To: design team
Subject: kick-off, remote-controlled block race car

Our client is a consumer brand that sells building blocks for preschool children and has them made under contract. It wants a race car that a child of three or older builds from blocks and then drives by remote control. Plan for 100,000 cars a year. It sells at a middle price among many rivals, so cost counts in every piece, though never ahead of safety.

What it must fit:
- The client's blocks: a 16 mm grid in all three directions, bricks 16 mm and plates 8 mm high, hollow studs 9.8 mm across and 4 mm high.
- AA cells from any shop, for a 6 V supply.

What it must do:
- Drive forward and back at 0.4 to 0.8 m/s on a level floor with fresh cells, and climb a 5 degree ramp with 150 g of extra blocks on its deck.
- Answer its handset from 5 m, also from behind a cushion. The handset is a separate project and has two buttons at most.
- Run for 5 hours on one set of cells, and show that it is switched on.
- Stay within 225 x 125 x 90 mm as built and 450 g with cells, with 7 mm free under the belly for rugs.
- Come apart and go together by hand, wheels included. The same base will serve other builds, so a child should also be able to fit hand-set turning parts or a further pair of wheels to its sides.

What it must survive:
- A child leaning on the deck with 100 N. Blocks may come apart; no piece may break.
- Wheels held still or pushed by hand while it is driving.
- Drops from 850 mm, as in EN 71-1.
- A cell put in backwards.

EN 71 and IEC 62115 apply, and the cells may be reached only with a tool. It is used indoors, on dusty floors.

**Design reasoning**

**What the loads come to**

I reckon with a 350 g car and 150 g of cargo: 0.5 kg, or 4.9 N. On a 5 degree ramp the slope takes 0.43 N and rolling, at 4%, 0.2 N. On 42 mm tyres that is 0.63 N x 21 mm = 13 N mm at the axle.

The lean is far harsher. With 100 N over the middle of one axle, each wheel carries 50 N at the middle of its tyre, 46.7 mm from the centre line. The axles are sized for that; the sum for their supports is still to be done.

**Four cells decide the base**

Four AA cells in series give 6 V and take up about half of the base's length. Laid lengthwise they need 4 x 14.6 mm plus two 1.3 mm walls, 61.0 mm, and a four-stud base has 60.8 mm inside its side walls, which also carry the side fittings. A fifth stud would make the car 126 mm wide. Stacked two by two, they need about 32 mm with door and roof, against 30.5 mm under the deck. One plate more would bring the car to 85 mm, but the base would no longer be whole bricks high. So they lie side by side across the car, in a base of 7 x 4 studs and two bricks: 112 x 64 x 32 mm.

The cells' axes lie at axle height, so no axle can cross the bay. The driven axle goes in front of it, at x = -24 from the middle of the base. The rear axle runs in a block of its own behind the base, at x = 72, which gives a 96 mm wheelbase. One long base would hold that axle more firmly, but every other build would have to be as long.

**One motor, no steering**

Two buttons allow forward and back. Steering would need a second drive or a steered axle, and the space before the cells is taken. The child aims the car by hand.

A 130-size motor lies across the car, above and ahead of the front axle, so plain spur gears reach the wheels. Lengthwise it would need a right-angle stage. It turns at 12,500 rpm unloaded. Two stages, 3.6 x 3.7, would give about 2 m/s and only 8 N mm. Three stages, 10:36, 10:36 and 10:37, give 48:1:
- Speed: 12,500 / 48 = 260 rpm, x 132 mm round the tyre = 0.57 m/s unloaded.
- Torque: 0.7 mN m x 48 x 0.73 for three meshes = 24 N mm, against the 13 needed.

The gears are module 0.5: acetal for the pinion and both compound gears, nylon for the output gear. An acetal case and a nylon cover hold the motor, both gear pins and the axle's bearing, so the centre distances don't depend on the shells.

**When a child holds the wheels**

The output gear turns freely on a toothed dog, and a coil spring holds them engaged. The spring gives about 1.4 N/mm x 2.7 mm = 3.8 N, and 4.9 N as the 0.8 mm teeth ride over. The clutch should slip near 50 N mm, twice the running torque. If the gears themselves jam, the motor driver limits the current to 0.45 A, which is 0.45² x 6 ohms = 1.2 W of heat.

**Axles and plug-on wheels**

The rear axle is the worst case. From the outer face of the carrier's bearing to the tyre's middle is 20.4 mm, so 50 N gives 1,020 N mm. On a 3 mm shaft, with a section modulus of 2.65 mm³, that is 385 MPa. Soft wire would stay bent, so both axles are cold headed from boron bolt steel and hardened. The front one is 3.5 mm thick in the middle, with a collar for the dog.

Acetal stubs pressed on the ends have the diameter of a block stud. Each wheel goes 5.8 mm onto the round part and 7 mm further onto a hexagon, which turns it and steadies it under the tyre. Two 0.1 mm catches hold it. I estimate 40 N to pull it off.

At x = 40 each side has a stub on a hollow spindle of the lower shell, for wheels or hand-set fins. A foam washer gives it drag. With a wheel there, 50 N x 18 mm on a 32 mm³ section is 28 MPa, and the notch at its 0.5 mm root radius about doubles that. ABS yields near 45 MPa, so the spindle is too weak as drawn.

**Shells, door and blocks**

At 100,000 a year, moulding is the cheapest way to a stud fit of 0.04 mm. The shells and blocks are ABS, mostly with 1.5 mm walls and half a degree of draft. Solid blocks would be heavy and would sink. Slides form the upper shell's front studs and rear sockets, and the lower shell's side walls and spindles. Most blocks need only a two-plate mould parted at the rim; the carrier needs four slides.

The battery door has nine outside ribs, two tabs and a captive M2.5 screw. I size it for an estimated 300 N from the cells in a drop. Ribs on the bay's roof lead the tabs' load to the screws.

**Power and signal**

Infrared would fail behind a cushion, so the link is 2.4 GHz radio with a 31 mm wire aerial under the deck. One FR4 board carries radio, controller, motor driver, fuse and switch, and two lamps that shine through amber side windows.

The cell contacts are nickel-plated phosphor bronze strip, stamped and folded over the bay's walls. Shoulders stand 0.6 mm before each plus contact: a cell's pip reaches it and a flat end doesn't. The leads run inside the base and cross no moving joint. The cells' plug has three ways and the motor's two, so they can't be swapped.

Motor, switch, plugs, pins, screws and ribbon are bought.

**Building and opening it**

The gearbox is finished first, with motor, gears, axle, clutch and stubs. Windows, nut, contacts, ribbon and slider go into the lower shell, then the gearbox, the side stubs and the board. The upper shell closes down over all of it, and four screws from below hold it. Those screws also open the base for repair. For new cells an adult undoes one screw and pulls the ribbon.

The child plugs on the carrier and ties it to the deck with two six-stud rails, then adds the body and the wheels.

**Against the brief**

- **Size:** met, at 200 x 110 x 77 mm against 225 x 125 x 90. Rails two studs longer would make it 232 mm.
- **Mass:** met on estimate, about 350 g against 450; to be weighed.
- **Belly:** met, 9 mm, and 8 mm under the switch's knob, against 7.
- **Blocks and supply:** met, on the 16 mm grid with hollow studs of 9.8 x 4 mm, and at 6 V.
- **Speed:** 0.57 m/s unloaded and about a fifth less at full running torque, so within 0.4 to 0.8; to be tested.
- **Ramp:** met on torque, 24 N mm against 13. With half the weight on the front tyres, they need a friction of 0.26; to be tested on a dusty ramp with the cargo at the rear. The nose overhangs the front axle by 56 mm at 9 mm height, so ramps above about 9 degrees touch it.
- **Run time:** 0.23 A for the motor and 0.03 A for the electronics, over 5 h, make 1.3 Ah, against about 2 Ah in a good alkaline cell; to be tested. Zinc-carbon cells hold too little, so the client must be asked whether we may prescribe alkaline.
- **Radio range:** to be tested.
- **Switched-on sign:** met, by the lamps.
- **By hand:** not shown for the blocks, whose 0.04 mm stud fit is to be tuned in trials, and missed for the wheels: 40 N is a firm pull for a small child, who may need help with them. Before release the catches must be eased to a pull that three-year-olds manage, which has to be found in trials, and wheels may then come off sooner in a drop. The model still has the firm catches.
- **Side fittings:** met for fins, but missed for wheels until the spindles are stronger. On this car only fins fit, as the rear axle is 32 mm away and the tyres are 42 mm across. In other builds, wheels there find no hexagon on the stub and hold less firmly; how firmly must be worked out.
- **Lean of 100 N:** missed for builds with wheels on the side spindles, and not shown for this car, as the sum for the axles' supports is open. Over the middle, the axles hold at 385 MPa. At the deck's side edge one wheel takes up to 84 N, which means up to 650 MPa in an axle. Class 8.8 steel yields near 640, so they must be hardened to class 10.9, which yields at 940; the model sets no class yet. A wheel on a side spindle would bring it to 47 MPa even without the notch, where ABS may break. So the spindles and their footing in the shell must be made stronger before release. Still to be worked out is how thick a spindle fits inside a 9.8 mm stub, and how the wall that it stands on, about 2 mm thick with a cell right behind it, can take 84 N x 18 mm = 1.5 N m. The model doesn't have this change yet. At the deck's rear edge the rear wheels take 83 N, which puts 1.3 N m on the carrier's joint. Block studs can't hold that, so the joint opens and the base drops 9 mm to the floor. The brief lets blocks come apart, but whether the carrier's studs and sockets survive it is an open sum. At the deck's front edge the car tips onto its bumper, which takes 57 N and may come off. Breakage is to be tested.
- **Held wheels:** not shown yet. The clutch should slip at 0.41 A, barely under the driver's 0.45 A; slip torque to be tested, and the spring made softer if the motor stalls first.
- **Drops, EN 71, IEC 62115:** to be tested. The smallest blocks rule out children under three.
- **Backward cell and tool access:** met, by the 0.6 mm shoulders, as a pip is at least 1 mm high, and the door's screw.
- **Cost:** not costed; needed before release.

There is no brake, so the car coasts to a stop. The seam between the shells keeps out only coarse dirt. The gears have a case of their own, but running on dusty floors is to be tested.

design.py (build123d, millimetres) builds the pieces and their assembly, and ends with product, the parts list, where each made piece names the folder of its shop programs. Its other words: bodies: what moves as one, the first standing still; joins: how the copies of a body hold; joints: a tree, each at 0 in the pose drawn; couples: gears, screws, belts and cables; rolls: how it runs on the floor; springs: their two ends; cables: drawn only; order: each copy with the way it comes from, and how far; show: about six seconds of the product at work; along: threaded on before the wire is fixed; in_place: wound, tied or threaded where it sits; carries: the load of its use; yearly: how many are made in a year; spec: the ratings, loads, sizes and flows of such a product; turn: leaves its place by turning; drives: what moves each axis; tools: tool points with their payload. Part 1 of 3:

FILE: design.py
"""Remote-controlled block race car: a motor base of 7 x 4 studs, four plug-on wheels and the blocks built on it."""

from functools import cache
from math import acos, asin, cos, degrees, pi, radians, sin, tan

from build123d import *


# The block system. The grid is cubic, so that blocks also fit on side studs.
PITCH = 16
PLATE = PITCH / 2
BRICK = PITCH
PLAY = 0.1  # each side of a block stands this far inside its grid line
WALL = 1.5
DRAFT = 0.5
SLOPE = tan(radians(DRAFT))
PIN_SLOPE = tan(radians(0.8))  # draft of bosses, tubes and core pins
EDGE = 0.7
INSIDE_R = 0.5  # between wall and top
CORNER_R = 0.7  # half a wall, in the inside corners that take knocks
ROOT_R = 0.4  # at the roots of bosses and ribs
SHUT_OFF = 3  # degrees that an edge leans where the two halves of its mould shut on each other
SHUT_SLOPE = tan(radians(SHUT_OFF))
STUD_D = 9.8
STUD_BORE = 8
STUD_H = 4
STUD_HOLE = 4.2  # through the floor of each stud of a brick or plate
STUD_LAND = 2.8  # parallel up to here, then a lead-in
GRIP = 0.04  # a stud is this much wider than its seat; block moulds are tuned to 0.02 in trials
SEAT_H = 4.1
RIB = 1.0
THICK_RIB = 1.2
RIB_LIFT = 0.3  # ribs and tubes end above the rim
RIB_TRIM = 0.15  # depth of the stud's seat in a rib or tube
ARCH_R = 148  # crown of the curved tile and the tail slope
ARCH_WALL = 1.2
COWL_NOSE = 3.8
COWL_HEEL_R = 4
UNDERCUT_RISE = 9  # of the inverted slope, over one pitch
FIN_REACH = (8.8, 23.3)
FIN_LONG = 18.5
FIN_COLLAR = 7
FIN_THICK = 7
FIN_TIP_R = 4
FLUTES = 12  # inside the round plate's clear wall

# Wheels, measured outward from the mouth of the socket
TYRE_R = 21
TYRE_W = 16
TYRE_MID = 14.5
NOTCHES = 20  # long ones on each shoulder, with a short one between
NOTCH_W = 0.7
GROOVES = 4
GROOVE_PITCH = 1.7
RIM_R = 16
RIM_W = 22.8
RIM_FACE = 22
DISH_R = 10.3
DISH_FOOT = 6.4
DISH_FLOOR = 15
TYRE_WALL = 2.3
TYRE_STRETCH = 0.35  # the bore is moulded 2% under the rim
BEAD_H = 0.9  # ridge of the rim between the tyre's side walls
SOCKET_R = 6.5
HUB_TOP = 21.6
HUB_PIN = (4.6, 2.6, 19.3)  # outside, bore, top
BOLT_CIRCLE = 12.3
SOCKET_DEEP = 5.8  # the round part of each stub goes in so far
KEY_AF = 7.1  # hexagon on each axle stub, which drives the wheel and steadies it under the tyre
KEY_LONG = 7
KEY_PLAY = 0.1
CATCH = (0.1, 2.9, 3.25)  # two in each socket click into the stub's groove: height, crest from and to
CATCH_W = 1.4
CATCH_TURN = 30  # from a corner of the hexagon
CATCH_RAMP = 3  # both ramps rise 1 in 3, so that a wheel goes on and off at about 40 N
SOCKET_RELIEF = (9.4, 0.25)  # two hollows between the catches let the socket spring oval as they ride over: diameter, offset
WHEEL_Y = 32.2

# The base
AXLE_Z = TYRE_R
DECK = AXLE_Z + 20
BASE_Z = DECK - 2 * BRICK
BASE_STUDS = (7, 4)
BASE_X = BASE_STUDS[0] * PITCH / 2
BASE_Y = BASE_STUDS[1] * PITCH / 2
CEILING = DECK - WALL
FLOOR = BASE_Z + WALL
SIDE_STUD_Z = BASE_Z + PLATE
FRONT_X = -24
SECOND_X = FRONT_X + 4 * PITCH
REAR_X = FRONT_X + 6 * PITCH
STATION = 7  # half width of the lower shell's wall at a wheel station
STUB_SEAT = STUD_D + 0.3
WAIST_Z = BASE_Z + 3
WAIST_TOP = DECK - 12
WAIST_Y = 31.5
WINDOW = (17, 9)
WINDOW_AT = (10, DECK - 18.4)
WINDOW_Y = 30.25  # face of its flange
WINDOW_FLANGE = 1
WINDOW_LENS = 1.15
WINDOW_GRIP = 0.08  # the lens is this much larger than its hole
DIMPLE = (4, 1.4, 0.35)  # under each window: length, height, depth
DIMPLE_AT = (8, BASE_Z + 7)
BLADES = (3.2, 16.8)  # of the upper shell, behind each window
BLADE_Y = (28, 29.1)
BLADE_TIP = (28.2, 28.7, 1.2)  # from, to, and the length of its taper
SEAM = 0.1
SPINE = (-7, 32, 5, 4)  # rib that props the deck on the cell bay: from, to, width of its legs, depth
SOCKET_PAD_X = 52.6  # the rear wall is thicker at the two sockets

# Cell bay for four IEC LR6 (AA) cells, 14.5 x 50.5 at most, lying across the car
CELL_D = 14.3
CELL_L = 50.3
CELL_PITCH = 14.6
BAY_X = 17.8
BAY_HALF = (2 * CELL_PITCH, 26.5)
BAY_WALL = 1.3
BAY_TOP = AXLE_Z + 7.5
ROOF = BAY_TOP + BAY_WALL
BAY_FRONT, BAY_REAR = BAY_X - BAY_HALF[0], BAY_X + BAY_HALF[0]
CELL_X = [BAY_X + (k - 1.5) * CELL_PITCH for k in range(4)]
CUSP_X = [BAY_X + k * CELL_PITCH for k in (-1, 0, 1)]
SHOULDER = 0.6  # two ribs stand so far before each plus contact: a cell's pip, 1 high at least, reaches it, and its flat end doesn't
SHOULDER_X = (3, 4.3)  # from the cell's axis, at their foot; the pip is 5.5 across at most, the flat end 7 at least
SHOULDER_Z = (AXLE_Z - 4.7, AXLE_Z + 4.6)  # ledge under the contact's tip, top of the ribs
RIBBON = (10, 0.1)  # lies behind the cells and pulls them out: width, thickness
RIBBON_X = BAY_FRONT + 1.7  # its slot in the roof
RIBBON_TAILS = (10, 18)  # glued on the roof, free on the door
DOOR_TOP = WAIST_Z + WALL
DOOR_Z = DOOR_TOP - 1.8
DOOR_RIBS = (9, 4.4, 1.4)  # along its span, outside, for 300 N from the cells in a drop: number, pitch, width
DOOR_SCREW = (-16.5, 1.8)
DOOR_EAR = 9
EAR_Z = DOOR_TOP - 2.4
DOOR_TAB_Y = 14
DOOR_TAB = (12, 4, 1.5)  # width, reach, thickness
DOOR_SWING = 15
NUT_Z = DOOR_TOP + 1.8
NUT_AF = 5  # ISO 4032 M2.5

# Cell contacts hang over the bay's end walls: a flat tongue for each plus end, a leaf folded up from its foot for each minus end
STRIP = 0.2
CLIP_R = 0.7
CLIP_LEG = 2.4
CLIP_BACK = 15.2
CLIP_NECK = 1  # the fold and the solder tag part this far below the wall's top
CLIP_TOP = CLIP_R + STRIP
LINK_WEB = 4
LINK_LUG = 4.6
LEAF_W = 8
LEAF_L = 7.6
LEAF_TIP = 1.6
LEAF_RADII = (0.4, 1)  # at the foot and at the knee
CLIP_Y = BAY_HALF[1] - (ROOF - AXLE_Z) * SLOPE
PLUS_Y = CLIP_Y - STRIP  # face of the tongue
LEAF_ROOM = CLIP_Y + PLUS_Y - CELL_L - 2 * (LEAF_RADII[0] + STRIP)  # from the leaf's foot to the cell: 0.95 are left at 50.5
LEAF_ANGLES = (round(180 - degrees(asin(LEAF_ROOM / LEAF_L)), 1), 25)
LEAF_FREE = 12  # degrees that a free leaf stands further out: 1.1 to 2.4 N on cells of 49.5 to 50.5
TONGUE = (5.6, ROOF - SHOULDER_Z[0] - 0.2)  # width, length
CLIP_WAY = 2.8  # gap in the roof; the free leaf is squeezed through it
CLIP_ROOM = 0.8  # at each end of that gap
TAG = (3.1, 4.8)  # solder tag: width, height over the wall
TAG_HOLE = (1, 3.2)  # diameter, height
TAG_X = (TAG[0] - LEAF_W) / 2
PLUS_ENDS = list(zip(CELL_X, (-1, 1, -1, 1)))  # x, side
CLIP_STOPS = [(-2, -1), (BLADES[1], -1), (42.5, -1), (BLADES[0], 1), (CUSP_X[2], 1), (42.5, 1)]  # ribs of the upper shell that keep them down: x, side

# Screws
TOWERS = [(-49, -25.3), (-49, 25.3)]
BAY_SCREWS = [(CUSP_X[2], -18), (CUSP_X[2], 18)]
ROOF_RIBS = (3.7, 1.4, 2.2)  # either side of each bay screw, where the contacts' slots part roof and wall: offset, width, height
BOARD_SCREWS = [(CUSP_X[0], 13), (CUSP_X[1], -14)]
SHELL_SCREW = (2.6, 8)
SMALL_SCREW = (2.2, 6.5)
SHELL_PILOT = 1.85  # at the tip of the core pin
SMALL_PILOT = 1.7
WELL_R = 2.65

# Gear train, 10:36, 10:36 and 10:37. Its frame lies on the front axle in the motor's face, z away from the motor
MODULE = 0.5
PINION_TEETH, WHEEL_TEETH, OUTPUT_TEETH = 10, 36, 37
SHIFT = 0.4
BACKLASH = 0.08
STAGE = MODULE * (PINION_TEETH + WHEEL_TEETH) / 2
RUN_PLAY = 0.1  # on the diameter of each bore that a gear or the driven axle runs in
CLOSER = 0.05  # the last mesh is set close, as its load opens it by 0.15: the contact ratio is then 1.19
LAST_STAGE = MODULE * (PINION_TEETH + OUTPUT_TEETH) / 2 - CLOSER
RATIO = (WHEEL_TEETH / PINION_TEETH) ** 2 * OUTPUT_TEETH / PINION_TEETH
MESH_ANGLES = (144, 214, 62)  # axle to second gear, second to first, first to motor
SECOND_GEAR = Vector(LAST_STAGE, 0).rotate(Axis.Z, MESH_ANGLES[0])
FIRST_GEAR = SECOND_GEAR + Vector(STAGE, 0).rotate(Axis.Z, MESH_ANGLES[1])
MOTOR_AT = FIRST_GEAR + Vector(STAGE, 0).rotate(Axis.Z, MESH_ANGLES[2])
MOTOR_Y = -4
GEAR_FACE = 2.8
GEAR_LONG = 7.3
PINION_LONG = 5
PINION_Z = 3.6
FIRST_Z, SECOND_Z = 5.5, 9.5
END_PLAY = 0.2
PIN_D, PIN_L = 2, 14
CASE = (-29.95, 10.9, FLOOR - AXLE_Z, 18.2)  # left, right, bottom, top
CASE_R = 3.2
CASE_WALL = 1.2
CASE_GATE = (CASE[1], 12)  # of both halves: on the side that stands free above the cell bay
CASE_SPLIT = FIRST_Z + GEAR_LONG + END_PLAY
CASE_SCREWS = [(CASE[0] + CASE_R, CASE[3] - CASE_R), (CASE[1] - CASE_R, CASE[3] - CASE_R)]
PIN_PLAY = 0.04  # in the cover, which the two gear pins locate
PIN_SLOT = 0.6  # the first gear's pin has so much more along the line to the second
CRADLE_L = 14
LID = 1.3
CUP_R = 9.9
CUP_FLOOR = 17.9

# Slip clutch and axles
AXLE_D = 3
AXLE_L = 70  # both ends stop on the floors of the stubs' bores, which sets the span
AXLE_BEARING = AXLE_D + 0.2
AXLE_BODY = (3.5, -23.5, 25)  # the driven axle is thicker between its stubs, so that its bearing and the dog pass the stubs' knurls: diameter, from, to
COLLAR = (4.6, 0.8)  # the dog is pressed against it, and hides half of it: diameter, length
KNURL_GRIP = 0.06  # the knurls' crests, 0.15 over the shaft, are drawn at its size
DOG_D = 12
DOG_FLANGE = 1.4
DOG_HUB = (6, 8)  # diameter, length
DOG_TEETH = 6
DOG_TOOTH = (0.8, 2, 0.8)  # width at the tip and at the root, height
OUTPUT_Z = (13.3, 16.4)
OUTPUT_HUB = (7.7, 1.2)  # diameter, length
STUB_Y = 26.5
STUB_NECK = (8, 2.1)  # diameter, length
STUB_END = WHEEL_Y + SOCKET_DEEP
SPRING_WIRE, SPRING_D, SPRING_COILS, SPRING_FREE = 0.6, 7.4, 3, 7.6  # 3.8 N, and 4.9 N as the teeth ride over
SPRING_Z = OUTPUT_Z[1] + OUTPUT_HUB[1]
SPRING_FITTED = STUB_Y + MOTOR_Y - SPRING_Z
SLIP_TORQUE = 0.05  # N m, at 0.41 A

# Second station: each stub runs on a greased spindle of the lower shell, and a fork of the upper shell keeps it on
SPINDLE = (6.7, 3.2)  # diameter at the tip, core
SPINDLE_Y = 28.65  # face of the wall that it stands on
SPINDLE_WALL = 6.5  # half width of that wall
PAD = (13, 1, 0.65)  # foam washer behind the stub: diameter, thickness free and fitted
PAD_HOLE = SPINDLE[0] + 0.3
FREE_STUB_Y = SPINDLE_Y + PAD[2]
FREE_FLANGE = (12.4, 0.92)
FREE_NECK = 8.8
FORK_Z = AXLE_Z - 6.5  # tips of its legs
FORK_SLOT = FREE_NECK + 0.4
FORK_RAMP = (0.45, 1.5)  # on the legs, which press the stub 0.35 into the foam: depth, length

# The rear carrier
CARRIER_STEP = 3 * PLATE
CARRIER_SLOT = 11
CARRIER_LIP = 1.3
CARRIER_BEARING = 2.2
CARRIER_DRAFT = 0.7

# Brushed motor, size 130
MOTOR_D, MOTOR_FLATS, MOTOR_BODY, MOTOR_CAP, MOTOR_TABS = 20.1, 15.1, 25, 5, 3
MOTOR_SHAFT, MOTOR_SHAFT_L, MOTOR_BOSS, MOTOR_BOSS_H = 2, 9, 6.1, 1.6
MOTOR_TAB_X = 6.6
MOTOR_RPM = 12500

# Board, switch and JST PH plugs
BOARD_Z = 32.4
BOARD_T = 1.2
BOARD_TOP = BOARD_Z + BOARD_T
BOARD_SIDE = [(26, 25.3), (14, 25.3), (14, 28.8), (6, 28.8), (6, 25.3), (1, 25.3)]  # with an ear for each lamp
BOARD_OUTLINE = [*[(x, -y) for x, y in BOARD_SIDE[::-1]], *BOARD_SIDE[:-1], (-22, 25.3), (-22, 2.5), (1, 2.5)]
BOARD_CORNER = 1
BOARD_HOLE = 2.4
BOARD_POSTS = [(-11.6, 9), (-11.6, 22), (4, -4), (23, 20)]
BOARD_PADS = [(-21, 10), (-21, 22)]  # from the deck, either side of the switch
SWITCH_AT = (-18.2, 16)
SWITCH_BODY = (8.6, 4.4, 4.5)
SWITCH_LEVER = (2, 1.5, 4)
SWITCH_TRAVEL = 2
SWITCH_PINS, SWITCH_PIN_HOLE = (-2, 0, 2), 0.9
SWITCH_LEGS, SWITCH_LEG_HOLE = (-4.1, 4.1), 1.5
SLIDER_T = 2.4
SLIDER_KNOB = 4
SLIDER_FOOT = 14
SLIDER_HEAD = 16
OVERTRAVEL = 1  # of the slot at each end, so that the switch always reaches its own stops
PH_PITCH, PH_HOLE = 2, 0.75
MOTOR_WAYS, SUPPLY_WAYS = 2, 3  # the cells' plug leaves its middle way empty, and is too wide for the motor's socket
PH_BODY = (3.9, 7.6, 4.8)  # wider than the row of pins, deep, high
PH_MOUTH = 6.25  # from the pins
PH_ROOM = (2.6, 4.6, 3.4)  # likewise
PH_OUT = 2.3  # the plug stands this far out of the socket
SUPPLY_SOCKET = Pos(7.5, -10, BOARD_TOP) * Rot(0, 0, 90)
MOTOR_SOCKET = Pos(-11, 14.5, BOARD_TOP)
AERIAL_AT = (24, 5)
AERIAL_L, AERIAL_HOLE = 31, 0.7

UP = (Align.CENTER, Align.CENTER, Align.MIN)
DOWN = (Align.CENTER, Align.CENTER, Align.MAX)


# Features that many pieces share


def grid(nx, ny, x=0, y=0):
    """The middles of nx by ny grid cells about (x, y)."""
    return [(x + (i - (nx - 1) / 2) * PITCH, y + (j - (ny - 1) / 2) * PITCH) for i in range(nx) for j in range(ny)]


def plan(nx, ny, inset=0, at=(0, 0, 0)):
    """Outline of a block, with corners round about the corner studs."""
    radius = PITCH / 2 - PLAY - inset
    long, wide = (nx - 1) * PITCH + 2 * radius, (ny - 1) * PITCH + 2 * radius
    with BuildSketch(Plane(at)) as outline:
        if nx == ny == 1:
            Circle(radius)
        elif min(nx, ny) == 1:
            SlotOverall(max(long, wide), 2 * radius, rotation=90 * (nx == 1))
        else:
            RectangleRounded(long, wide, radius)
    return outline.sketch


def figure(points, plane=Plane.XY):
    with BuildSketch(plane) as outline:
        with BuildLine():
            Polyline(*points, close=True)
        make_face()
    return outline.sketch


def panel(x0, x1, y0, y1, z, radius=0):
    with BuildSketch(Plane.XY.offset(z)) as outline:
        with Locations(((x0 + x1) / 2, (y0 + y1) / 2)):
            if radius:
                RectangleRounded(abs(x1 - x0), abs(y1 - y0), radius)
            else:
                Rectangle(abs(x1 - x0), abs(y1 - y0))
    return outline.sketch


def post(radius, height):
    """A drafted round boss or core pin on z = 0, with that radius at its tip; it hangs down if height is negative."""
    return Solid.make_cone(radius + abs(height) * PIN_SLOPE, radius, abs(height), Plane((0, 0, 0), z_dir=(0, 0, height)))


@cache
def stud(root=0.25):
    with BuildPart() as part:
        with BuildSketch(Plane.XZ) as section:
            foot = [(STUD_D / 2 + root, 0), (STUD_D / 2, root)] if root else [(STUD_D / 2, 0)]
            Polygon((STUD_BORE / 2 - 0.08, 0), *foot, (STUD_D / 2, STUD_LAND), (STUD_D / 2 - 0.05, STUD_H), (STUD_BORE / 2, STUD_H), align=None)
            fillet(section.vertices().group_by(Axis.Y)[-1], 0.3)
        revolve(axis=Axis.Z)
    return part.part


@cache
def side_stud():
    """A stud with a foot that reaches into a drafted or rounded wall."""
    with BuildPart() as part:
        add(stud(0))
        Cylinder(STUD_D / 2, 2.2, align=DOWN)
    return part.part


@cache
def seat():
    """The room of one stud, with a lead-in."""
    radius = (STUD_D - GRIP) / 2
    with BuildPart() as part:
        revolve(figure([(0, 0), (radius + 0.35, 0), (radius, 0.7), (radius, SEAT_H), (0, SEAT_H)], Plane.XZ), Axis.Z)
    return part.part


def grip_ribs(cells, depth):
    """Ribs on the walls, which hold the studs of the block below."""
    tall = depth - RIB_LIFT
    grow, near = tall * SLOPE, STUD_D / 2 - RIB_TRIM
    ways = [(PITCH, 0), (0, PITCH), (-PITCH, 0), (0, -PITCH)]
    ribs = [Location((x, y, 0), (0, 0, 90 * k)) for x, y in cells for k, (u, v) in enumerate(ways) if (x + u, y + v) not in cells]
    rib = Solid.extrude_taper(panel(near - grow, PITCH / 2, -RIB / 2 - grow, RIB / 2 + grow, depth).face(), (0, 0, -tall), DRAFT)
    with BuildPart() as part:
        with Locations(*ribs):
            add(rib)
    return part.part


def grip_tubes(cells, depth, tubes):
    """Tubes between the studs of the block below, which press them against the ribs."""
    tall, near = depth - RIB_LIFT, STUD_D / 2 - RIB_TRIM
    big = tubes or [(x + PITCH / 2, y + PITCH / 2) for x, y in cells if {(x + PITCH, y), (x, y + PITCH), (x + PITCH, y + PITCH)} <= set(cells)]
    small = [] if big else [(x + u / 2, y + v / 2) for x, y in cells for u, v in ((PITCH, 0), (0, PITCH)) if (x + u, y + v) in cells]
    with BuildPart() as part:
        for places, radius in ((big, PITCH / 2**0.5 - near), (small, PITCH / 2 - near)):
            for x, y in places:
                with Locations((x, y, depth)):
                    add(post(radius, -tall))
                with Locations((x, y, 0)):
                    add(post(radius - RIB - RIB_TRIM - depth * PIN_SLOPE, depth + 0.1), mode=Mode.SUBTRACT)
    return part.part


def underside(room, cells, depth, tubes=None, radius=0):
    """What the core forms in a block: its room, less ribs and tubes, with a seat for each stud; radius rounds the walls into the top, and half of it the tubes."""
    with BuildPart() as part:
        add(room)
        if radius:
            fillet(top_rim(part.part), radius)
        if len(cells) > 1:
            add(grip_tubes(cells, depth, tubes), mode=Mode.SUBTRACT)
        if radius:
            fillet(part.edges(Select.NEW), radius / 2)
        add(grip_ribs(cells, depth), mode=Mode.SUBTRACT)
        with Locations(*cells):
            add(seat())
    return part.part


def drafted(outline, height, angle=DRAFT):
    """A prism that narrows from its outline; downward if height is negative."""
    face = outline.face()
    return Solid.extrude_taper(face if face.normal_at().Z * height > 0 else -face, (0, 0, height), angle)


def roots(part, z, way=1):
    """The edges where walls, ribs and bosses rise from the level z; with way -1, where they hang from it."""
    walls = [f for f in part.faces() if abs(f.normal_at().Z) < 0.1 and (f.center().Z - z) * way > 0]
    return [e for f in walls for e in f.edges() if all(abs((e @ t).Z - z) < 0.001 for t in (0, 0.5, 1))]


def block(nx, ny, height, studs=True):
    with BuildPart() as room:
        extrude(plan(nx, ny, WALL), height - WALL, taper=DRAFT)
        fillet(room.edges().group_by(Axis.Z)[-1], INSIDE_R)
    with BuildPart() as part:
        extrude(plan(nx, ny), height, taper=DRAFT)
        fillet(part.edges().group_by(Axis.Z)[-1], EDGE)
        add(underside(room.part, grid(nx, ny), height), mode=Mode.SUBTRACT)
        if studs:
            with Locations(*[(x, y, height) for x, y in grid(nx, ny)]):
                add(stud())
                Cylinder(STUD_HOLE / 2, WALL, align=DOWN, mode=Mode.SUBTRACT)
    return part.part


def crown(top, start, end, crest):
    """All that lies under a crown of ARCH_R, with its crest at x = crest; it runs level from start to the crest if start is None."""
    height = lambda x: top - ARCH_R + (ARCH_R**2 - (x - crest) ** 2) ** 0.5
    first = crest if start is None else start
    back = first - 2 * PITCH * (start is None)
    with BuildPart() as part:
        with BuildSketch(Plane.XZ):
            with BuildLine():
                ThreePointArc(*[(x, height(x)) for x in (first, (first + end) / 2, end)])
                Polyline((end, height(end)), (end, -1), (back, -1), (back, height(first)))
                if start is None:
                    Line((back, top), (first, top))
            make_face()
        extrude(amount=2 * PITCH, both=True)
    return part.part


def top_rim(part):
    """The edges between the upright sides of a block and its top."""
    steep = lambda face: abs(face.normal_at().Z) < 0.05
    sides = [e for f in part.faces() if steep(f) for e in f.edges()]
    return [e for f in part.faces() if f.normal_at().Z > 0.05 for e in f.edges() if any(e.is_same(s) for s in sides)]


# Blocks


def make_tile():
    return block(2, 2, PLATE, studs=False)


def make_nose_brick():
    return block(4, 1, BRICK)


def make_lamp_plate():
    return block(4, 1, PLATE)


def make_engine_brick():
    return block(2, 2, BRICK)


def make_cylinder_brick():
    return block(2, 1, BRICK)


def make_floor_plate():
    return block(4, 2, PLATE)


def make_seat_plate():
    return block(2, 2, PLATE)


def make_rail():
    return block(6, 1, PLATE)


def make_round_plate():
    with BuildPart() as part:
        add(block(1, 1, PLATE))
        with PolarLocations(0, FLUTES):
            add(drafted(panel(PITCH / 2 - WALL - 0.9, PITCH / 2 - WALL + 0.2, -RIB / 2, RIB / 2, PLATE - WALL), WALL + RIB_LIFT - PLATE))
    return part.part


def make_short_plate():
    return block(2, 1, PLATE)


def make_curved_tile():
    reach = 2 * PITCH + 1
    with BuildPart() as part:
        extrude(plan(4, 1), PLATE + 1, taper=DRAFT)
        add(crown(PLATE, -reach, reach, 0), mode=Mode.INTERSECT)
        fillet(top_rim(part.part), EDGE)
        room = drafted(plan(4, 1, WALL), PLATE) & crown(PLATE - ARCH_WALL, -reach, reach, 0)
        add(underside(room, grid(4, 1), PLATE, radius=ARCH_WALL / 2), mode=Mode.SUBTRACT)
    return part.part


def make_tail_slope():
    reach, crest = 1.5 * PITCH + 1, -PITCH / 2
    with BuildPart() as part:
        extrude(plan(3, 2), PLATE + 1, taper=DRAFT)
        add(crown(PLATE, None, reach, crest), mode=Mode.INTERSECT)
        fillet(top_rim(part.part), EDGE)
        room = drafted(plan(3, 2, WALL), PLATE) & crown(PLATE - ARCH_WALL, None, reach, crest)
        add(underside(room, grid(3, 2), PLATE, radius=ARCH_WALL / 2), mode=Mode.SUBTRACT)
        with Locations(*[(x, y, PLATE) for x, y in grid(1, 2, -PITCH)]):
            add(stud())
    return part.part


def undercut(reach):
    """All that lies below the rising underside of the inverted slope."""
    points = [(0, 0), (reach, reach * UNDERCUT_RISE / PITCH), (reach, -reach), (0, -reach)]
    with BuildPart() as part:
        extrude(figure(points, Plane.XZ), reach, both=True)
    return part.part


def make_inverted_slope():
    with BuildPart() as part:
        add(block(2, 1, BRICK))
        add(undercut(2 * PITCH), mode=Mode.SUBTRACT)
    return part.part


def cowl_slope(drop):
    """All that lies under the cowl's slope and flat top, lowered by a wall of that thickness."""
    rise = (BRICK - COWL_NOSE) / (PITCH - EDGE)
    front, top = -PITCH / 2 - 1, BRICK - drop
    low = COWL_NOSE - rise - drop * (1 + rise**2) ** 0.5
    with BuildPart() as part:
        extrude(figure([(front, -1), (front, low), (front + (top - low) / rise, top), (3 * PITCH, top), (3 * PITCH, -1)], Plane.XZ), 3 * PITCH, both=True)
    return part.part


def cowl_heel():
    """The room under the cowl's arms, behind its low row."""
    half = 2 * PITCH - PLAY + 0.3
    with BuildPart() as part:
        add(Solid.make_box(3 * PITCH, 5 * PITCH, PLATE + 1, Plane((PITCH / 4, -2.5 * PITCH, -1))))
        add(drafted(panel(-PITCH, PITCH / 2 - PLAY, -half, half, PLATE, COWL_HEEL_R), -PLATE - 1), mode=Mode.SUBTRACT)
    return part.part


def make_cowl():
    radius, arm_y = PITCH / 2 - PLAY, 1.5 * PITCH
    arms, inside = [(1.5 * PITCH, side * arm_y) for side in (-1, 1)], radius - WALL
    with BuildSketch() as row:
        Rectangle(2 * inside, 2 * (arm_y + inside))
        fillet(row.vertices().group_by(Axis.X)[0], inside)
        fillet(row.vertices().group_by(Axis.X)[-1], COWL_HEEL_R - WALL)
    with BuildSketch() as arm:
        add(plan(2, 1, WALL))
        add(panel(PLAY - PITCH, 0, -inside, inside, 0, 1))
    with BuildPart() as part:
        with BuildSketch() as outline:
            add(plan(3, 4, at=(PITCH, 0, 0)))
            add(panel(radius + 0.1, 3 * PITCH, radius - arm_y, arm_y - radius, 0, 1), mode=Mode.SUBTRACT)
            add(panel(2 * PITCH, 3 * PITCH, -arm_y, arm_y, 0), mode=Mode.SUBTRACT)
            with Locations(*[(2 * PITCH, y) for x, y in arms]):
                Circle(radius)
        extrude(amount=BRICK + 1, taper=DRAFT)
        add(cowl_slope(0), mode=Mode.INTERSECT)
        fillet(top_rim(part.part), 0.5)
        add(cowl_heel(), mode=Mode.SUBTRACT)
        add(underside(drafted(row.sketch, BRICK) & cowl_slope(1.3), grid(1, 4), BRICK - 1, radius=CORNER_R), mode=Mode.SUBTRACT)
        with Locations(*[(x, y, PLATE) for x, y in arms]):
            add(underside(drafted(arm.sketch, PLATE - WALL), grid(2, 1), PLATE, radius=CORNER_R), mode=Mode.SUBTRACT)
        with Locations(*[(*cell, BRICK) for x, y in arms for cell in grid(2, 1, x, y)]):
            add(stud())
    return part.part


def fin_corner():
    """What is cut away to round the paddle's open corner."""
    x = FIN_REACH[1] - FIN_TIP_R + 0.2
    with BuildPart() as part:
        with BuildSketch(Plane.XZ):
            add(panel(x, x + 8 * FIN_TIP_R, -1, FIN_TIP_R, 0))
            with Locations((x, FIN_TIP_R)):
                Circle(FIN_TIP_R, mode=Mode.SUBTRACT)
        extrude(amount=2 * PITCH, both=True)
    return part.part


def make_side_fin():
    inner, outer = FIN_REACH
    with BuildPart() as paddle:
        add(drafted(panel(inner, outer, -FIN_THICK / 2, FIN_THICK / 2, 0), FIN_LONG))
        fillet(paddle.edges().group_by(Axis.Z)[-1].filter_by(Axis.Y), FIN_TIP_R)
        fillet([e for e in paddle.edges() if e.center().Z > 1 and abs(e.center().Y) > 1], EDGE)
    with BuildPart() as hollow:
        add(drafted(panel(inner + WALL, outer - WALL, WALL - FIN_THICK / 2, FIN_THICK / 2 - WALL, 0), FIN_LONG - WALL))
        fillet(hollow.edges().group_by(Axis.Z)[-1].filter_by(Axis.Y), FIN_TIP_R - WALL)
        fillet([e for e in hollow.edges() if e.center().Z > 1 and abs(e.center().Y) > 1], CORNER_R)
    with BuildPart() as throat:
        add(drafted(panel(PITCH / 2, inner + 2 * WALL, WALL + 0.1 - FIN_THICK / 2, FIN_THICK / 2 - WALL - 0.1, 0), FIN_COLLAR - EDGE - WALL))
        fillet([e for e in throat.edges() if e.center().Z > 1], ROOT_R)
    with BuildPart() as part:
        add(paddle.part)
        add(drafted(panel(PITCH / 2 - WALL, inner + 1, 0.1 - FIN_THICK / 2, FIN_THICK / 2 - 0.1, 0), FIN_COLLAR - EDGE - 0.1))  # neck
        add(block(1, 1, FIN_COLLAR))
        Cylinder((STUD_D - GRIP) / 2, SOCKET_DEEP, align=UP, mode=Mode.SUBTRACT)  # the seat is as deep as a wheel's
        add(hollow.part, mode=Mode.SUBTRACT)
        add(throat.part, mode=Mode.SUBTRACT)
        add(fin_corner(), mode=Mode.SUBTRACT)
    return part.part


def carrier_slot(grow):
    """Outline of the slot in the carrier's end, round about the axle."""
    radius, low = CARRIER_SLOT / 2 + grow, AXLE_Z - BASE_Z
    with BuildSketch(Plane.XZ) as outline:
        with Locations((0, low)):
            Circle(radius)
            Rectangle(2 * radius, 2 * BRICK - CARRIER_LIP - low, align=(Align.CENTER, Align.MIN))
    return outline.sketch


def make_carrier():
    top, axle, back = 2 * BRICK, AXLE_Z - BASE_Z, STUB_Y - END_PLAY
    lean, low = CARRIER_STEP * tan(radians(CARRIER_DRAFT)) + 0.05, axle - CARRIER_SLOT / 2 - 1.3
    keel = figure([(-3, low), (3, low), (3 + top - low, top), (low - top - 3, top)], Plane.XZ)
    with BuildPart() as body:
        extrude(plan(2, 4), CARRIER_STEP, taper=CARRIER_DRAFT)
        for side in (-1, 1):
            extrude(plan(2, 1, lean, (0, side * 1.5 * PITCH, CARRIER_STEP)), PLATE, taper=CARRIER_DRAFT)
        fillet(body.edges().group_by(Axis.Z)[-1], EDGE)
    with BuildPart() as bearing:  # hangs from the top of each end
        add(drafted(panel(-PITCH / 2, PITCH / 2, back - CARRIER_BEARING, 2 * PITCH, top), low - top) & across(keel, 0, 2 * PITCH))
        extrude(plan(3, 5, at=(0, 0, top - WALL)), WALL)
        fillet(roots(bearing.part, top - WALL, -1), CORNER_R)
    with BuildPart() as room:
        extrude(plan(2, 4, WALL), CARRIER_STEP - WALL, taper=CARRIER_DRAFT)
        fillet(room.edges().group_by(Axis.Z)[-1], CORNER_R)
        for side in (-1, 1):
            extrude(plan(2, 1, WALL + lean, (0, side * 1.5 * PITCH, CARRIER_STEP - WALL - 2 * CORNER_R)), PLATE + 2 * CORNER_R, taper=CARRIER_DRAFT)
        fillet(room.edges().group_by(Axis.Z)[-1], CORNER_R)
        with PolarLocations(0, 2):
            add(bearing.part, mode=Mode.SUBTRACT)
    with BuildPart() as slot:
        add(Solid.extrude_taper(carrier_slot(0).face().moved(Pos(0, 2 * PITCH, 0)), (0, back - 2 * PITCH, 0), DRAFT))
        fillet(slot.edges().group_by(Axis.Y)[0], CORNER_R)
    with BuildPart() as part:
        add(body.part)
        with Locations(*[Location((side * PITCH, y, PLATE), (0, side * 90, 0)) for side in (-1, 1) for x, y in grid(1, 2)]):
            add(side_stud())
        add(underside(room.part, grid(2, 4), top, tubes=[(0, 0)]), mode=Mode.SUBTRACT)
        extrude(panel(-2.2, 2.2, -PITCH / 2, PITCH / 2, 0), axle + 2, taper=1, mode=Mode.SUBTRACT)  # way for the axle through the tube
        for side in (-1, 1):
            add(slot.part, rotation=(0, 0, 90 + 90 * side), mode=Mode.SUBTRACT)
        with Locations((0, 0, axle)):
            Cylinder(AXLE_BEARING / 2, 4 * PITCH, rotation=(90, 0, 0), mode=Mode.SUBTRACT)
        with Locations(*[(x, y, CARRIER_STEP if abs(y) < PITCH else top) for x, y in grid(2, 4)]):
            add(stud())
    return part.part


# Wheels


def catch(play):
    """Section of a ramped ridge on the wall of a wheel's socket, or with play its groove in a stub."""
    high, start, end = CATCH
    crest, back, run = STUD_D / 2 - high, STUD_D / 2 + 0.15, (high + 0.15) * CATCH_RAMP
    return figure([(back, start - run - play), (crest, start - play), (crest, end + play), (back, end + run + play)], Plane.XZ)


def key(play, z):
    """The hexagon of an axle stub, or with play its room in the rim."""
    with BuildSketch(Plane.XY.offset(z)) as outline:
        RegularPolygon((KEY_AF + play) / 2, 6, major_radius=False)
    return drafted(outline.sketch, KEY_LONG + 2 * play)


def make_rim():
    hub, bore, grip, back = STUD_D / 2, STUD_BORE / 2, (STUD_D - GRIP) / 2, TYRE_MID - TYRE_W / 2
    socket, pin, hole, tip = SOCKET_DEEP, HUB_PIN[0] / 2, HUB_PIN[1] / 2, HUB_PIN[2]
    ridge = TYRE_W / 2 - TYRE_WALL
    with BuildPart() as part:
        with BuildSketch(Plane.XZ) as section:
            Polygon(
                (0, socket), (grip, socket), (grip, socket - STUD_LAND), (grip + 0.025, 0.5), (grip + 0.2, 0), (SOCKET_R, 0), (SOCKET_R + 0.15, DISH_FLOOR - WALL),
                (DISH_FOOT + 1, DISH_FLOOR - WALL), (DISH_R + 0.9, RIM_FACE - WALL), (RIM_R - 1.6, RIM_FACE - WALL), (RIM_R - 1.4, back),
                (RIM_R - 0.3, back), (RIM_R, back + 0.4), (RIM_R, TYRE_MID - ridge),
                (RIM_R + BEAD_H - 0.15, TYRE_MID - ridge + 0.5), (RIM_R + BEAD_H, TYRE_MID), (RIM_R + BEAD_H - 0.15, TYRE_MID + ridge - 0.5), (RIM_R, TYRE_MID + ridge),
                (RIM_R, RIM_W), (RIM_R - 1.1, RIM_W), (RIM_R - 1.4, RIM_FACE), (DISH_R, RIM_FACE), (DISH_FOOT, DISH_FLOOR),
                (hub, DISH_FLOOR), (hub - 0.12, HUB_TOP), (bore - 0.1, HUB_TOP), (bore - 0.2, DISH_FLOOR), (pin + 0.06, DISH_FLOOR), (pin, tip), (0, tip),
                align=None,
            )
            fillet([v for v in section.vertices() if v.Y > RIM_W - 0.1 or abs(v.Y - HUB_TOP) < 0.01], 0.3)
            fillet([v for v in section.vertices() if abs(v.X - DISH_R) < 0.01], 1)
            fillet([v for v in section.vertices() if abs(v.Y - RIM_FACE + WALL) < 0.01], CORNER_R)  # behind the face
            fillet([v for v in section.vertices() if abs(v.Y - DISH_FLOOR + WALL) < 0.01 and v.X < DISH_FOOT + 0.5], CORNER_R)  # round the socket
            fillet([v for v in section.vertices() if abs(v.Y - DISH_FLOOR) < 0.01 and v.X < bore], ROOT_R)  # inside the hub
        revolve(axis=Axis.Z)
        with PolarLocations(SOCKET_RELIEF[1], 2, start_angle=CATCH_TURN + 90):
            add(post(SOCKET_RELIEF[0] / 2, socket), mode=Mode.SUBTRACT)
        add(key(KEY_PLAY, socket), mode=Mode.SUBTRACT)
        with Locations((0, 0, socket)):
            Cone(KEY_AF / 2 + 0.7, KEY_AF / 2, 0.7, align=UP, mode=Mode.SUBTRACT)
        with BuildPart(mode=Mode.PRIVATE) as barb:
            extrude(catch(0), CATCH_W / 2, both=True)
        with PolarLocations(0, 2, start_angle=CATCH_TURN):
            add(barb.part)
        add(post(hole, tip), mode=Mode.SUBTRACT)
        with Locations((0, 0, RIM_FACE - 0.9)):
            with PolarLocations(BOLT_CIRCLE, 3):
                Cylinder(1.1, 1.3, align=UP)
        fillet(part.edges().filter_by_position(Axis.Z, RIM_FACE + 0.39, RIM_FACE + 0.41), 0.35)
        with BuildPart(mode=Mode.PRIVATE) as gusset:
            extrude(figure([(hub - 0.4, DISH_FLOOR - 0.2), (DISH_FOOT + 0.5, DISH_FLOOR - 0.2), (DISH_FOOT + 0.5, DISH_FLOOR + 0.7), (hub - 0.4, DISH_FLOOR + 2)], Plane.XZ), RIB / 2, both=True)
        with PolarLocations(0, 3, start_angle=60):
            add(gusset.part)
    return part.part


def make_tyre():
    half, bore = TYRE_W / 2, RIM_R - TYRE_STRETCH
    with BuildPart() as part:
        with BuildSketch(Plane.XZ):
            with BuildLine():
                ThreePointArc((TYRE_R - 0.45, -half + 2.9), (TYRE_R, 0), (TYRE_R - 0.45, half - 2.9))
                for side in (-1, 1):
                    RadiusArc((TYRE_R - 0.45, side * (half - 2.9)), (TYRE_R - 3.3, side * (half - 0.1)), -side * 3.4)
                    Polyline((TYRE_R - 3.3, side * (half - 0.1)), (bore + 0.4, side * half), (bore, side * (half - 0.4)), (bore, side * (half - TYRE_WALL)), (TYRE_R - TYRE_WALL - 1.1, side * (half - TYRE_WALL)), (TYRE_R - TYRE_WALL - 0.2, side * (half - TYRE_WALL - 1.4)), (TYRE_R - TYRE_WALL, 0))
            make_face()
            for k in range(GROOVES):
                z = (k - (GROOVES - 1) / 2) * GROOVE_PITCH
                with Locations((TYRE_R - z * z / 58, z)):
                    Circle(0.42, mode=Mode.SUBTRACT)
        revolve(axis=Axis.Z)
        for start, angle in ((half - 4.2, 0), (half - 2.9, 180 / NOTCHES)):
            with BuildPart(mode=Mode.PRIVATE) as notch:
                for side in (-1, 1):
                    points = [(TYRE_R, start), (TYRE_R - 1, start + 0.5), (TYRE_R - 1.6, half - 1.6), (TYRE_R - 2.7, half), (TYRE_R, half)]
                    extrude(figure([(r, side * z) for r, z in points], Plane.XZ), NOTCH_W / 2, both=True)
            with PolarLocations(0, NOTCHES, start_angle=angle + 90 / NOTCHES):
                add(notch.part, mode=Mode.SUBTRACT)
    return part.part


def make_axle_stub():
    top, floor, bore, neck = STUB_END - STUB_Y, AXLE_L / 2 - STUB_Y, (AXLE_D - KNURL_GRIP) / 2, STUB_NECK[0] / 2
    tip = top + KEY_LONG
    with BuildPart() as part:
        revolve(figure([(0, top), (0, 0), (neck - 0.3, 0), (neck, 0.3), (neck, STUB_NECK[1]), (STUD_D / 2, STUB_NECK[1]), (STUD_D / 2, top - 0.3), (STUD_D / 2 - 0.3, top)], Plane.XZ), Axis.Z)
        revolve(Pos(0, 0, WHEEL_Y - STUB_Y) * catch(0.05), Axis.Z, mode=Mode.SUBTRACT)
        add(key(0, top))
        chamfer(part.edges().group_by(Axis.Z)[-1], 0.5)
        revolve(figure([(0, 0), (bore + 0.3, 0), (bore, 0.4), (bore, floor), (0, floor)], Plane.XZ), Axis.Z, mode=Mode.SUBTRACT)
        with Locations((0, 0, tip)):
            add(post(AXLE_BODY[0] / 2, floor + WALL - tip), mode=Mode.SUBTRACT)
    return part.part


def make_free_stub():
    top, shoulder, neck = STUB_END - FREE_STUB_Y, WAIST_Y + 0.3 - FREE_STUB_Y, FREE_NECK / 2
    flange, thick = FREE_FLANGE[0] / 2, FREE_FLANGE[1]
    with BuildPart() as part:
        revolve(figure([
            (0, 0), (flange, 0), (flange, thick - 0.3), (flange - 0.3, thick), (neck, thick), (neck, shoulder),
            (STUD_D / 2, shoulder), (STUD_D / 2, top - 0.3), (STUD_D / 2 - 0.3, top), (0, top),
        ], Plane.XZ), Axis.Z)
        revolve(Pos(0, 0, WHEEL_Y - FREE_STUB_Y) * catch(0.05), Axis.Z, mode=Mode.SUBTRACT)
        add(post(SPINDLE[0] / 2 + 0.08, top), mode=Mode.SUBTRACT)
        Cone(SPINDLE[0] / 2 + 0.5, SPINDLE[0] / 2, 0.5, align=UP, mode=Mode.SUBTRACT)
    return part.part


def make_foam_pad():  # its drag, 1.5 N mm, keeps a side fin where it is set and lets a wheel roll
    with BuildPart() as part:
        Cylinder(PAD[0] / 2, PAD[1], align=UP)
        Cylinder(PAD_HOLE / 2, PAD[1], align=UP, mode=Mode.SUBTRACT)
    return part.part


def axle_outline(driven):
    """Half the section of an axle, from end to end."""
    radius, end, collar = AXLE_D / 2, AXLE_L / 2, CASE_SPLIT - MOTOR_Y - COLLAR[1] / 2
    body, start, stop = AXLE_BODY[0] / 2, *AXLE_BODY[1:]
    middle = [
        (radius, start - 0.5), (body, start), (body, collar), (COLLAR[0] / 2, collar),
        (COLLAR[0] / 2, collar + COLLAR[1]), (body, collar + COLLAR[1]), (body, stop), (radius, stop + 0.5),
    ]
    return [(0, -end), (radius - 0.3, -end), (radius, 0.3 - end), *(middle if driven else []), (radius, end - 0.3), (radius - 0.3, end), (0, end)]


def make_axle():  # hardened; knurled in both stubs and under the clutch dog
    with BuildPart() as part:
        revolve(figure(axle_outline(True), Plane.XZ), Axis.Z)
    return part.part


def make_rear_axle():  # hardened; knurled in both stubs
    with BuildPart() as part:
        revolve(figure(axle_outline(False), Plane.XZ), Axis.Z)
    return part.part


# Shells of the base


def side_notch(gap=0):
    """The opening in each side of the upper shell, which the lower shell's wall fills."""
    lean, low = 0.2, BASE_Z - 1
    left, right = FRONT_X - STATION + gap, SECOND_X + STATION - gap
    start, end = FRONT_X + STATION + gap, SECOND_X - STATION - gap
    step, fork, top, slot = AXLE_Z - gap / 2, FORK_Z - gap / 2, WAIST_TOP - gap / 2, FORK_SLOT / 2
    with BuildSketch(Plane.XZ) as outline:
        Polygon((left - lean, low), (right + lean / 2, low), (right, fork), (end + lean, fork), (end, top), (start, top), (start - lean / 2, step), (left, step), align=None)
        with Locations((FRONT_X, AXLE_Z)):
            Circle(STUB_SEAT / 2, mode=Mode.SUBTRACT if gap else Mode.ADD)
        if not gap:
            with Locations((SECOND_X, AXLE_Z)):
                Circle(slot)
                Polygon((-slot, 0), (-slot - lean, low - AXLE_Z), (slot + lean, low - AXLE_Z), (slot, 0), align=None)
    return outline.sketch


def waist_outline():
    """Round about both wheel stations and open below; the mould parts along it, so its ends lean."""
    radius = WAIST_TOP - AXLE_Z + 0.2
    low, top = BASE_Z - 1, AXLE_Z + radius
    wide, narrow = (radius / cos(radians(SHUT_OFF)) + (AXLE_Z - z) * SHUT_SLOPE for z in (low, top))
    with BuildSketch(Plane.XZ) as outline:
        Polygon((FRONT_X - wide, low), (SECOND_X + wide, low), (SECOND_X + narrow, top), (FRONT_X - narrow, top), align=None)
        fillet(outline.vertices().group_by(Axis.Y)[-1], radius)
    return outline.sketch


def waist(side):
    """The shallow recess in that side."""
    lean = (AXLE_Z - BASE_Z + 1) * SLOPE
    floor = [(WAIST_Y - lean, BASE_Z - 1), (BASE_Y + 1, BASE_Z - 1), (BASE_Y + 1, 2 * AXLE_Z - BASE_Z + 1), (WAIST_Y + lean, 2 * AXLE_Z - BASE_Z + 1)]
    return across(waist_outline(), 0, side * (BASE_Y + 1)) & along([(side * y, z) for y, z in floor], -BASE_X, BASE_X)


def across(outline, y0, y1):
    """A prism from y0 to y1 with an outline drawn on Plane.XZ."""
    return Solid.extrude(outline.face().moved(Pos(0, y0, 0)), (0, y1 - y0, 0))


def along(points, x0, x1):
    """A prism from x0 to x1 with an outline of points (y, z)."""
    return Solid.extrude(figure(points, Plane.YZ.offset(x0)).face(), (x1 - x0, 0, 0))


def blade(x, side):
    """Backs a window, and has a wedge for a tip, which finds its way and pushes the window home."""
    foot, (inner, outer, taper) = WINDOW_AT[1], BLADE_TIP
    grow = (CEILING - foot) * SLOPE
    points = [(BLADE_Y[0] - grow, CEILING), (BLADE_Y[0], foot), (inner, foot - taper), (outer, foot - taper), (BLADE_Y[1], foot), (BLADE_Y[1] + grow, CEILING)]
    return along([(side * y, z) for y, z in points], x - 2, x + 2) & drafted(panel(x - 1.4, x + 1.4, 0, side * BASE_Y, CEILING), foot - taper - CEILING)


def make_upper_shell():
    with BuildPart() as room:
        extrude(plan(*BASE_STUDS, WALL, (0, 0, BASE_Z)), CEILING - BASE_Z, taper=DRAFT)
        fillet(room.edges().group_by(Axis.Z)[-1], INSIDE_R)
        add(drafted(panel(SOCKET_PAD_X - 0.1, BASE_X, -PITCH, PITCH, CEILING), FLOOR + SEAM - CEILING), mode=Mode.SUBTRACT)
        with Locations(*[(x, y, CEILING) for x, y in TOWERS + BAY_SCREWS]):
            add(post(SHELL_SCREW[0], ROOF - CEILING), mode=Mode.SUBTRACT)
        with Locations(*[(x, y, CEILING) for x, y in BOARD_PADS]):
            add(post(0.9, BOARD_TOP - CEILING), mode=Mode.SUBTRACT)
        for x, y in CASE_SCREWS:  # pads that bear on the gearbox
            inward = FRONT_X + x + (2 if x < 0 else -2)
            add(drafted(panel(inward - 1, inward + 1, MOTOR_Y - CASE_SPLIT - LID, MOTOR_Y - CASE_SPLIT + 3, CEILING), AXLE_Z + CASE[3] - CEILING), mode=Mode.SUBTRACT)
        motor_x, motor_end = FRONT_X + MOTOR_AT.X, MOTOR_Y + MOTOR_BODY + 0.4
        add(drafted(panel(motor_x - 4, motor_x + 4, motor_end, motor_end + 1.2, CEILING), -3.5), mode=Mode.SUBTRACT)  # stop behind the motor
        front, rear, leg, deep = SPINE
        for x0, x1, low in ((front, front + leg, ROOF + RIBBON[1]), (front, rear, CEILING - deep), (rear - leg, rear, ROOF)):
            add(drafted(panel(x0, x1, -0.7, 0.7, CEILING), low - CEILING), mode=Mode.SUBTRACT)
        for x, side in CLIP_STOPS:
            add(drafted(panel(x - 0.65, x + 0.65, side * (CLIP_Y - 0.5), side * BASE_Y, CEILING), ROOF + CLIP_TOP + 0.2 - CEILING), mode=Mode.SUBTRACT)
        for x, side in [(x, side) for x in BLADES for side in (-1, 1)]:
            add(blade(x, side), mode=Mode.SUBTRACT)
            add(drafted(panel(x - 0.9, x + 0.9, side * (BLADE_Y[1] - 0.5), side * BASE_Y, CEILING), WAIST_TOP + 0.4 - CEILING), mode=Mode.SUBTRACT)
        for x in (-1.5 * PITCH + 2, 2.5 * PITCH):  # deck ribs
            add(drafted(panel(x - THICK_RIB / 2, x + THICK_RIB / 2, 0 if x < 0 else -BASE_Y, BASE_Y, CEILING), -2), mode=Mode.SUBTRACT)
    with BuildPart() as part:
        extrude(plan(*BASE_STUDS, at=(0, 0, BASE_Z)), DECK - BASE_Z, taper=DRAFT)
        fillet(part.edges().group_by(Axis.Z)[-1], EDGE)
        with Locations(*[Location((-BASE_X, y, SIDE_STUD_Z), (0, -90, 0)) for x, y in grid(1, 4)]):
            add(side_stud())
        add(room.part, mode=Mode.SUBTRACT)
        for side in (-1, 1):
            add(across(side_notch(), side * (BASE_Y - 2.5), side * (BASE_Y + 1)), mode=Mode.SUBTRACT)
            add(waist(side), mode=Mode.SUBTRACT)
            face, (deep, long) = FREE_STUB_Y + FREE_FLANGE[1], FORK_RAMP
            ramp = [(face, FORK_Z + long), (face, FORK_Z), (face + 0.1 + deep, FORK_Z)]
            add(along([(side * y, z) for y, z in ramp], SECOND_X - STATION - 0.5, SECOND_X + STATION - 0.2), mode=Mode.SUBTRACT)
        with Locations(*[Location((BASE_X, y, SIDE_STUD_Z), (0, -90, 0)) for x, y in grid(1, 2)]):  # sockets for the carrier
            add(seat(), mode=Mode.SUBTRACT)
        with Locations(*[(x, y, ROOF) for x, y in TOWERS + BAY_SCREWS]):
            add(post(SHELL_PILOT / 2, CEILING - ROOF - 0.5), mode=Mode.SUBTRACT)
            Cone(SHELL_PILOT / 2 + 0.5, SHELL_PILOT / 2, 0.6, align=UP, mode=Mode.SUBTRACT)
        with Locations(*[(x, y, DECK) for x, y in grid(*BASE_STUDS)]):
            add(stud())
    return part.part


def bay(grow, top):
    """The cell bay from the underside up to that height, with a wall of grow round it."""
    x, y = (half + grow + (AXLE_Z - BASE_Z) * SLOPE for half in BAY_HALF)
    return drafted(panel(BAY_X - x, BAY_X + x, -y, y, BASE_Z), top - BASE_Z)


def belly(half):
    """The underside is raised between the bay's front and rear walls."""
    return drafted(panel(BAY_FRONT - 0.2, BAY_REAR + 0.2, -half, half, BASE_Z), WAIST_Z - BASE_Z)


def ear_pocket(grow, top):
    (x, y), half = DOOR_SCREW, DOOR_EAR / 2 + 0.2 + grow
    return drafted(panel(x - half, BAY_FRONT + (1 if not grow else -0.5), y - half, y + half, BASE_Z, 1 + grow), top - BASE_Z)

def tab_slot(side):
    """Way through the bay's rear wall for a tab of the door; it is open above, and leans for the shut-off."""
    grow = (ROOF + 1 - DOOR_TOP) * SHUT_SLOPE
    y, half = side * DOOR_TAB_Y, DOOR_TAB[0] / 2 + 0.2 + grow
    return drafted(panel(BAY_REAR - 0.15 - grow, BAY_REAR + 2 + grow, y - half, y + half, ROOF + 1), DOOR_TOP - ROOF - 1, SHUT_OFF)


def shoulders(x, side):
    """The boss at a cell's plus end, with a ramp below and a channel for the pip."""
    (inner, outer), (ledge, top), face = SHOULDER_X, SHOULDER_Z, PLUS_Y - SHOULDER - 0.04
    ramp = [(face - 1, DOOR_TOP), (BAY_HALF[1] + 0.2, DOOR_TOP), (face - 1, ledge + 1.5)]
    with BuildPart() as part:
        add(drafted(panel(x - outer, x + outer, side * face, side * (BAY_HALF[1] + 0.7), top), DOOR_TOP - top))
        add(along([(side * y, z) for y, z in ramp], x - outer - 1, x + outer + 1), mode=Mode.SUBTRACT)
        add(drafted(panel(x - inner - 0.1, x + inner + 0.1, side * (face - 1), side * PLUS_Y, DOOR_TOP), ledge - DOOR_TOP), mode=Mode.SUBTRACT)
    return part.part


def plus_room(x, side):
    """Where a plus contact lies, between and above the shoulders; it is open above, and leans for the shut-off."""
    with BuildPart() as part:
        for foot, z in zip((SHOULDER_X[0], SHOULDER_X[1] + 0.1), SHOULDER_Z):
            half = foot + (ROOF - z) * SHUT_SLOPE
            add(drafted(panel(x - half, x + half, side * (CLIP_Y - CLIP_WAY + 0.4), side * BASE_Y, ROOF), z - ROOF, SHUT_OFF))
        add(drafted(panel(x - LEAF_W, x + LEAF_W, 0, side * (CLIP_Y + 0.14), ROOF), DOOR_TOP - ROOF), mode=Mode.INTERSECT)
    return part.part


def window_outline(grow):
    with BuildSketch(Plane.XZ) as outline:
        with Locations(WINDOW_AT):
            SlotOverall(WINDOW[0] + 2 * grow, WINDOW[1] + 2 * grow)
    return outline.sketch


def contact_gaps():
    """Where the contacts pass through the bay's roof: from x, to x, side."""
    link, leaf = CELL_PITCH / 2 + LEAF_W / 2 + CLIP_ROOM, LEAF_W / 2 + CLIP_ROOM
    links = [(x - link, x + link, side) for x, side in zip(CUSP_X, (1, -1, 1))]
    return links + [(x - leaf, x + leaf, -1) for x in (CELL_X[0], CELL_X[3])]


def spindle():
    radius, core, long = SPINDLE[0] / 2, SPINDLE[1] / 2, STUB_END - 0.2 - SPINDLE_Y
    root = radius + long * PIN_SLOPE
    with BuildPart() as part:
        with BuildSketch(Plane.XZ):
            with BuildLine():
                Polyline((root, INSIDE_R), (radius, long - 0.3), (radius - 0.3, long), (core, long), (core - long * SLOPE, 0), (root + INSIDE_R, 0))
                RadiusArc((root + INSIDE_R, 0), (root, INSIDE_R), INSIDE_R)
            make_face()
        revolve(axis=Axis.Z)
    return part.part
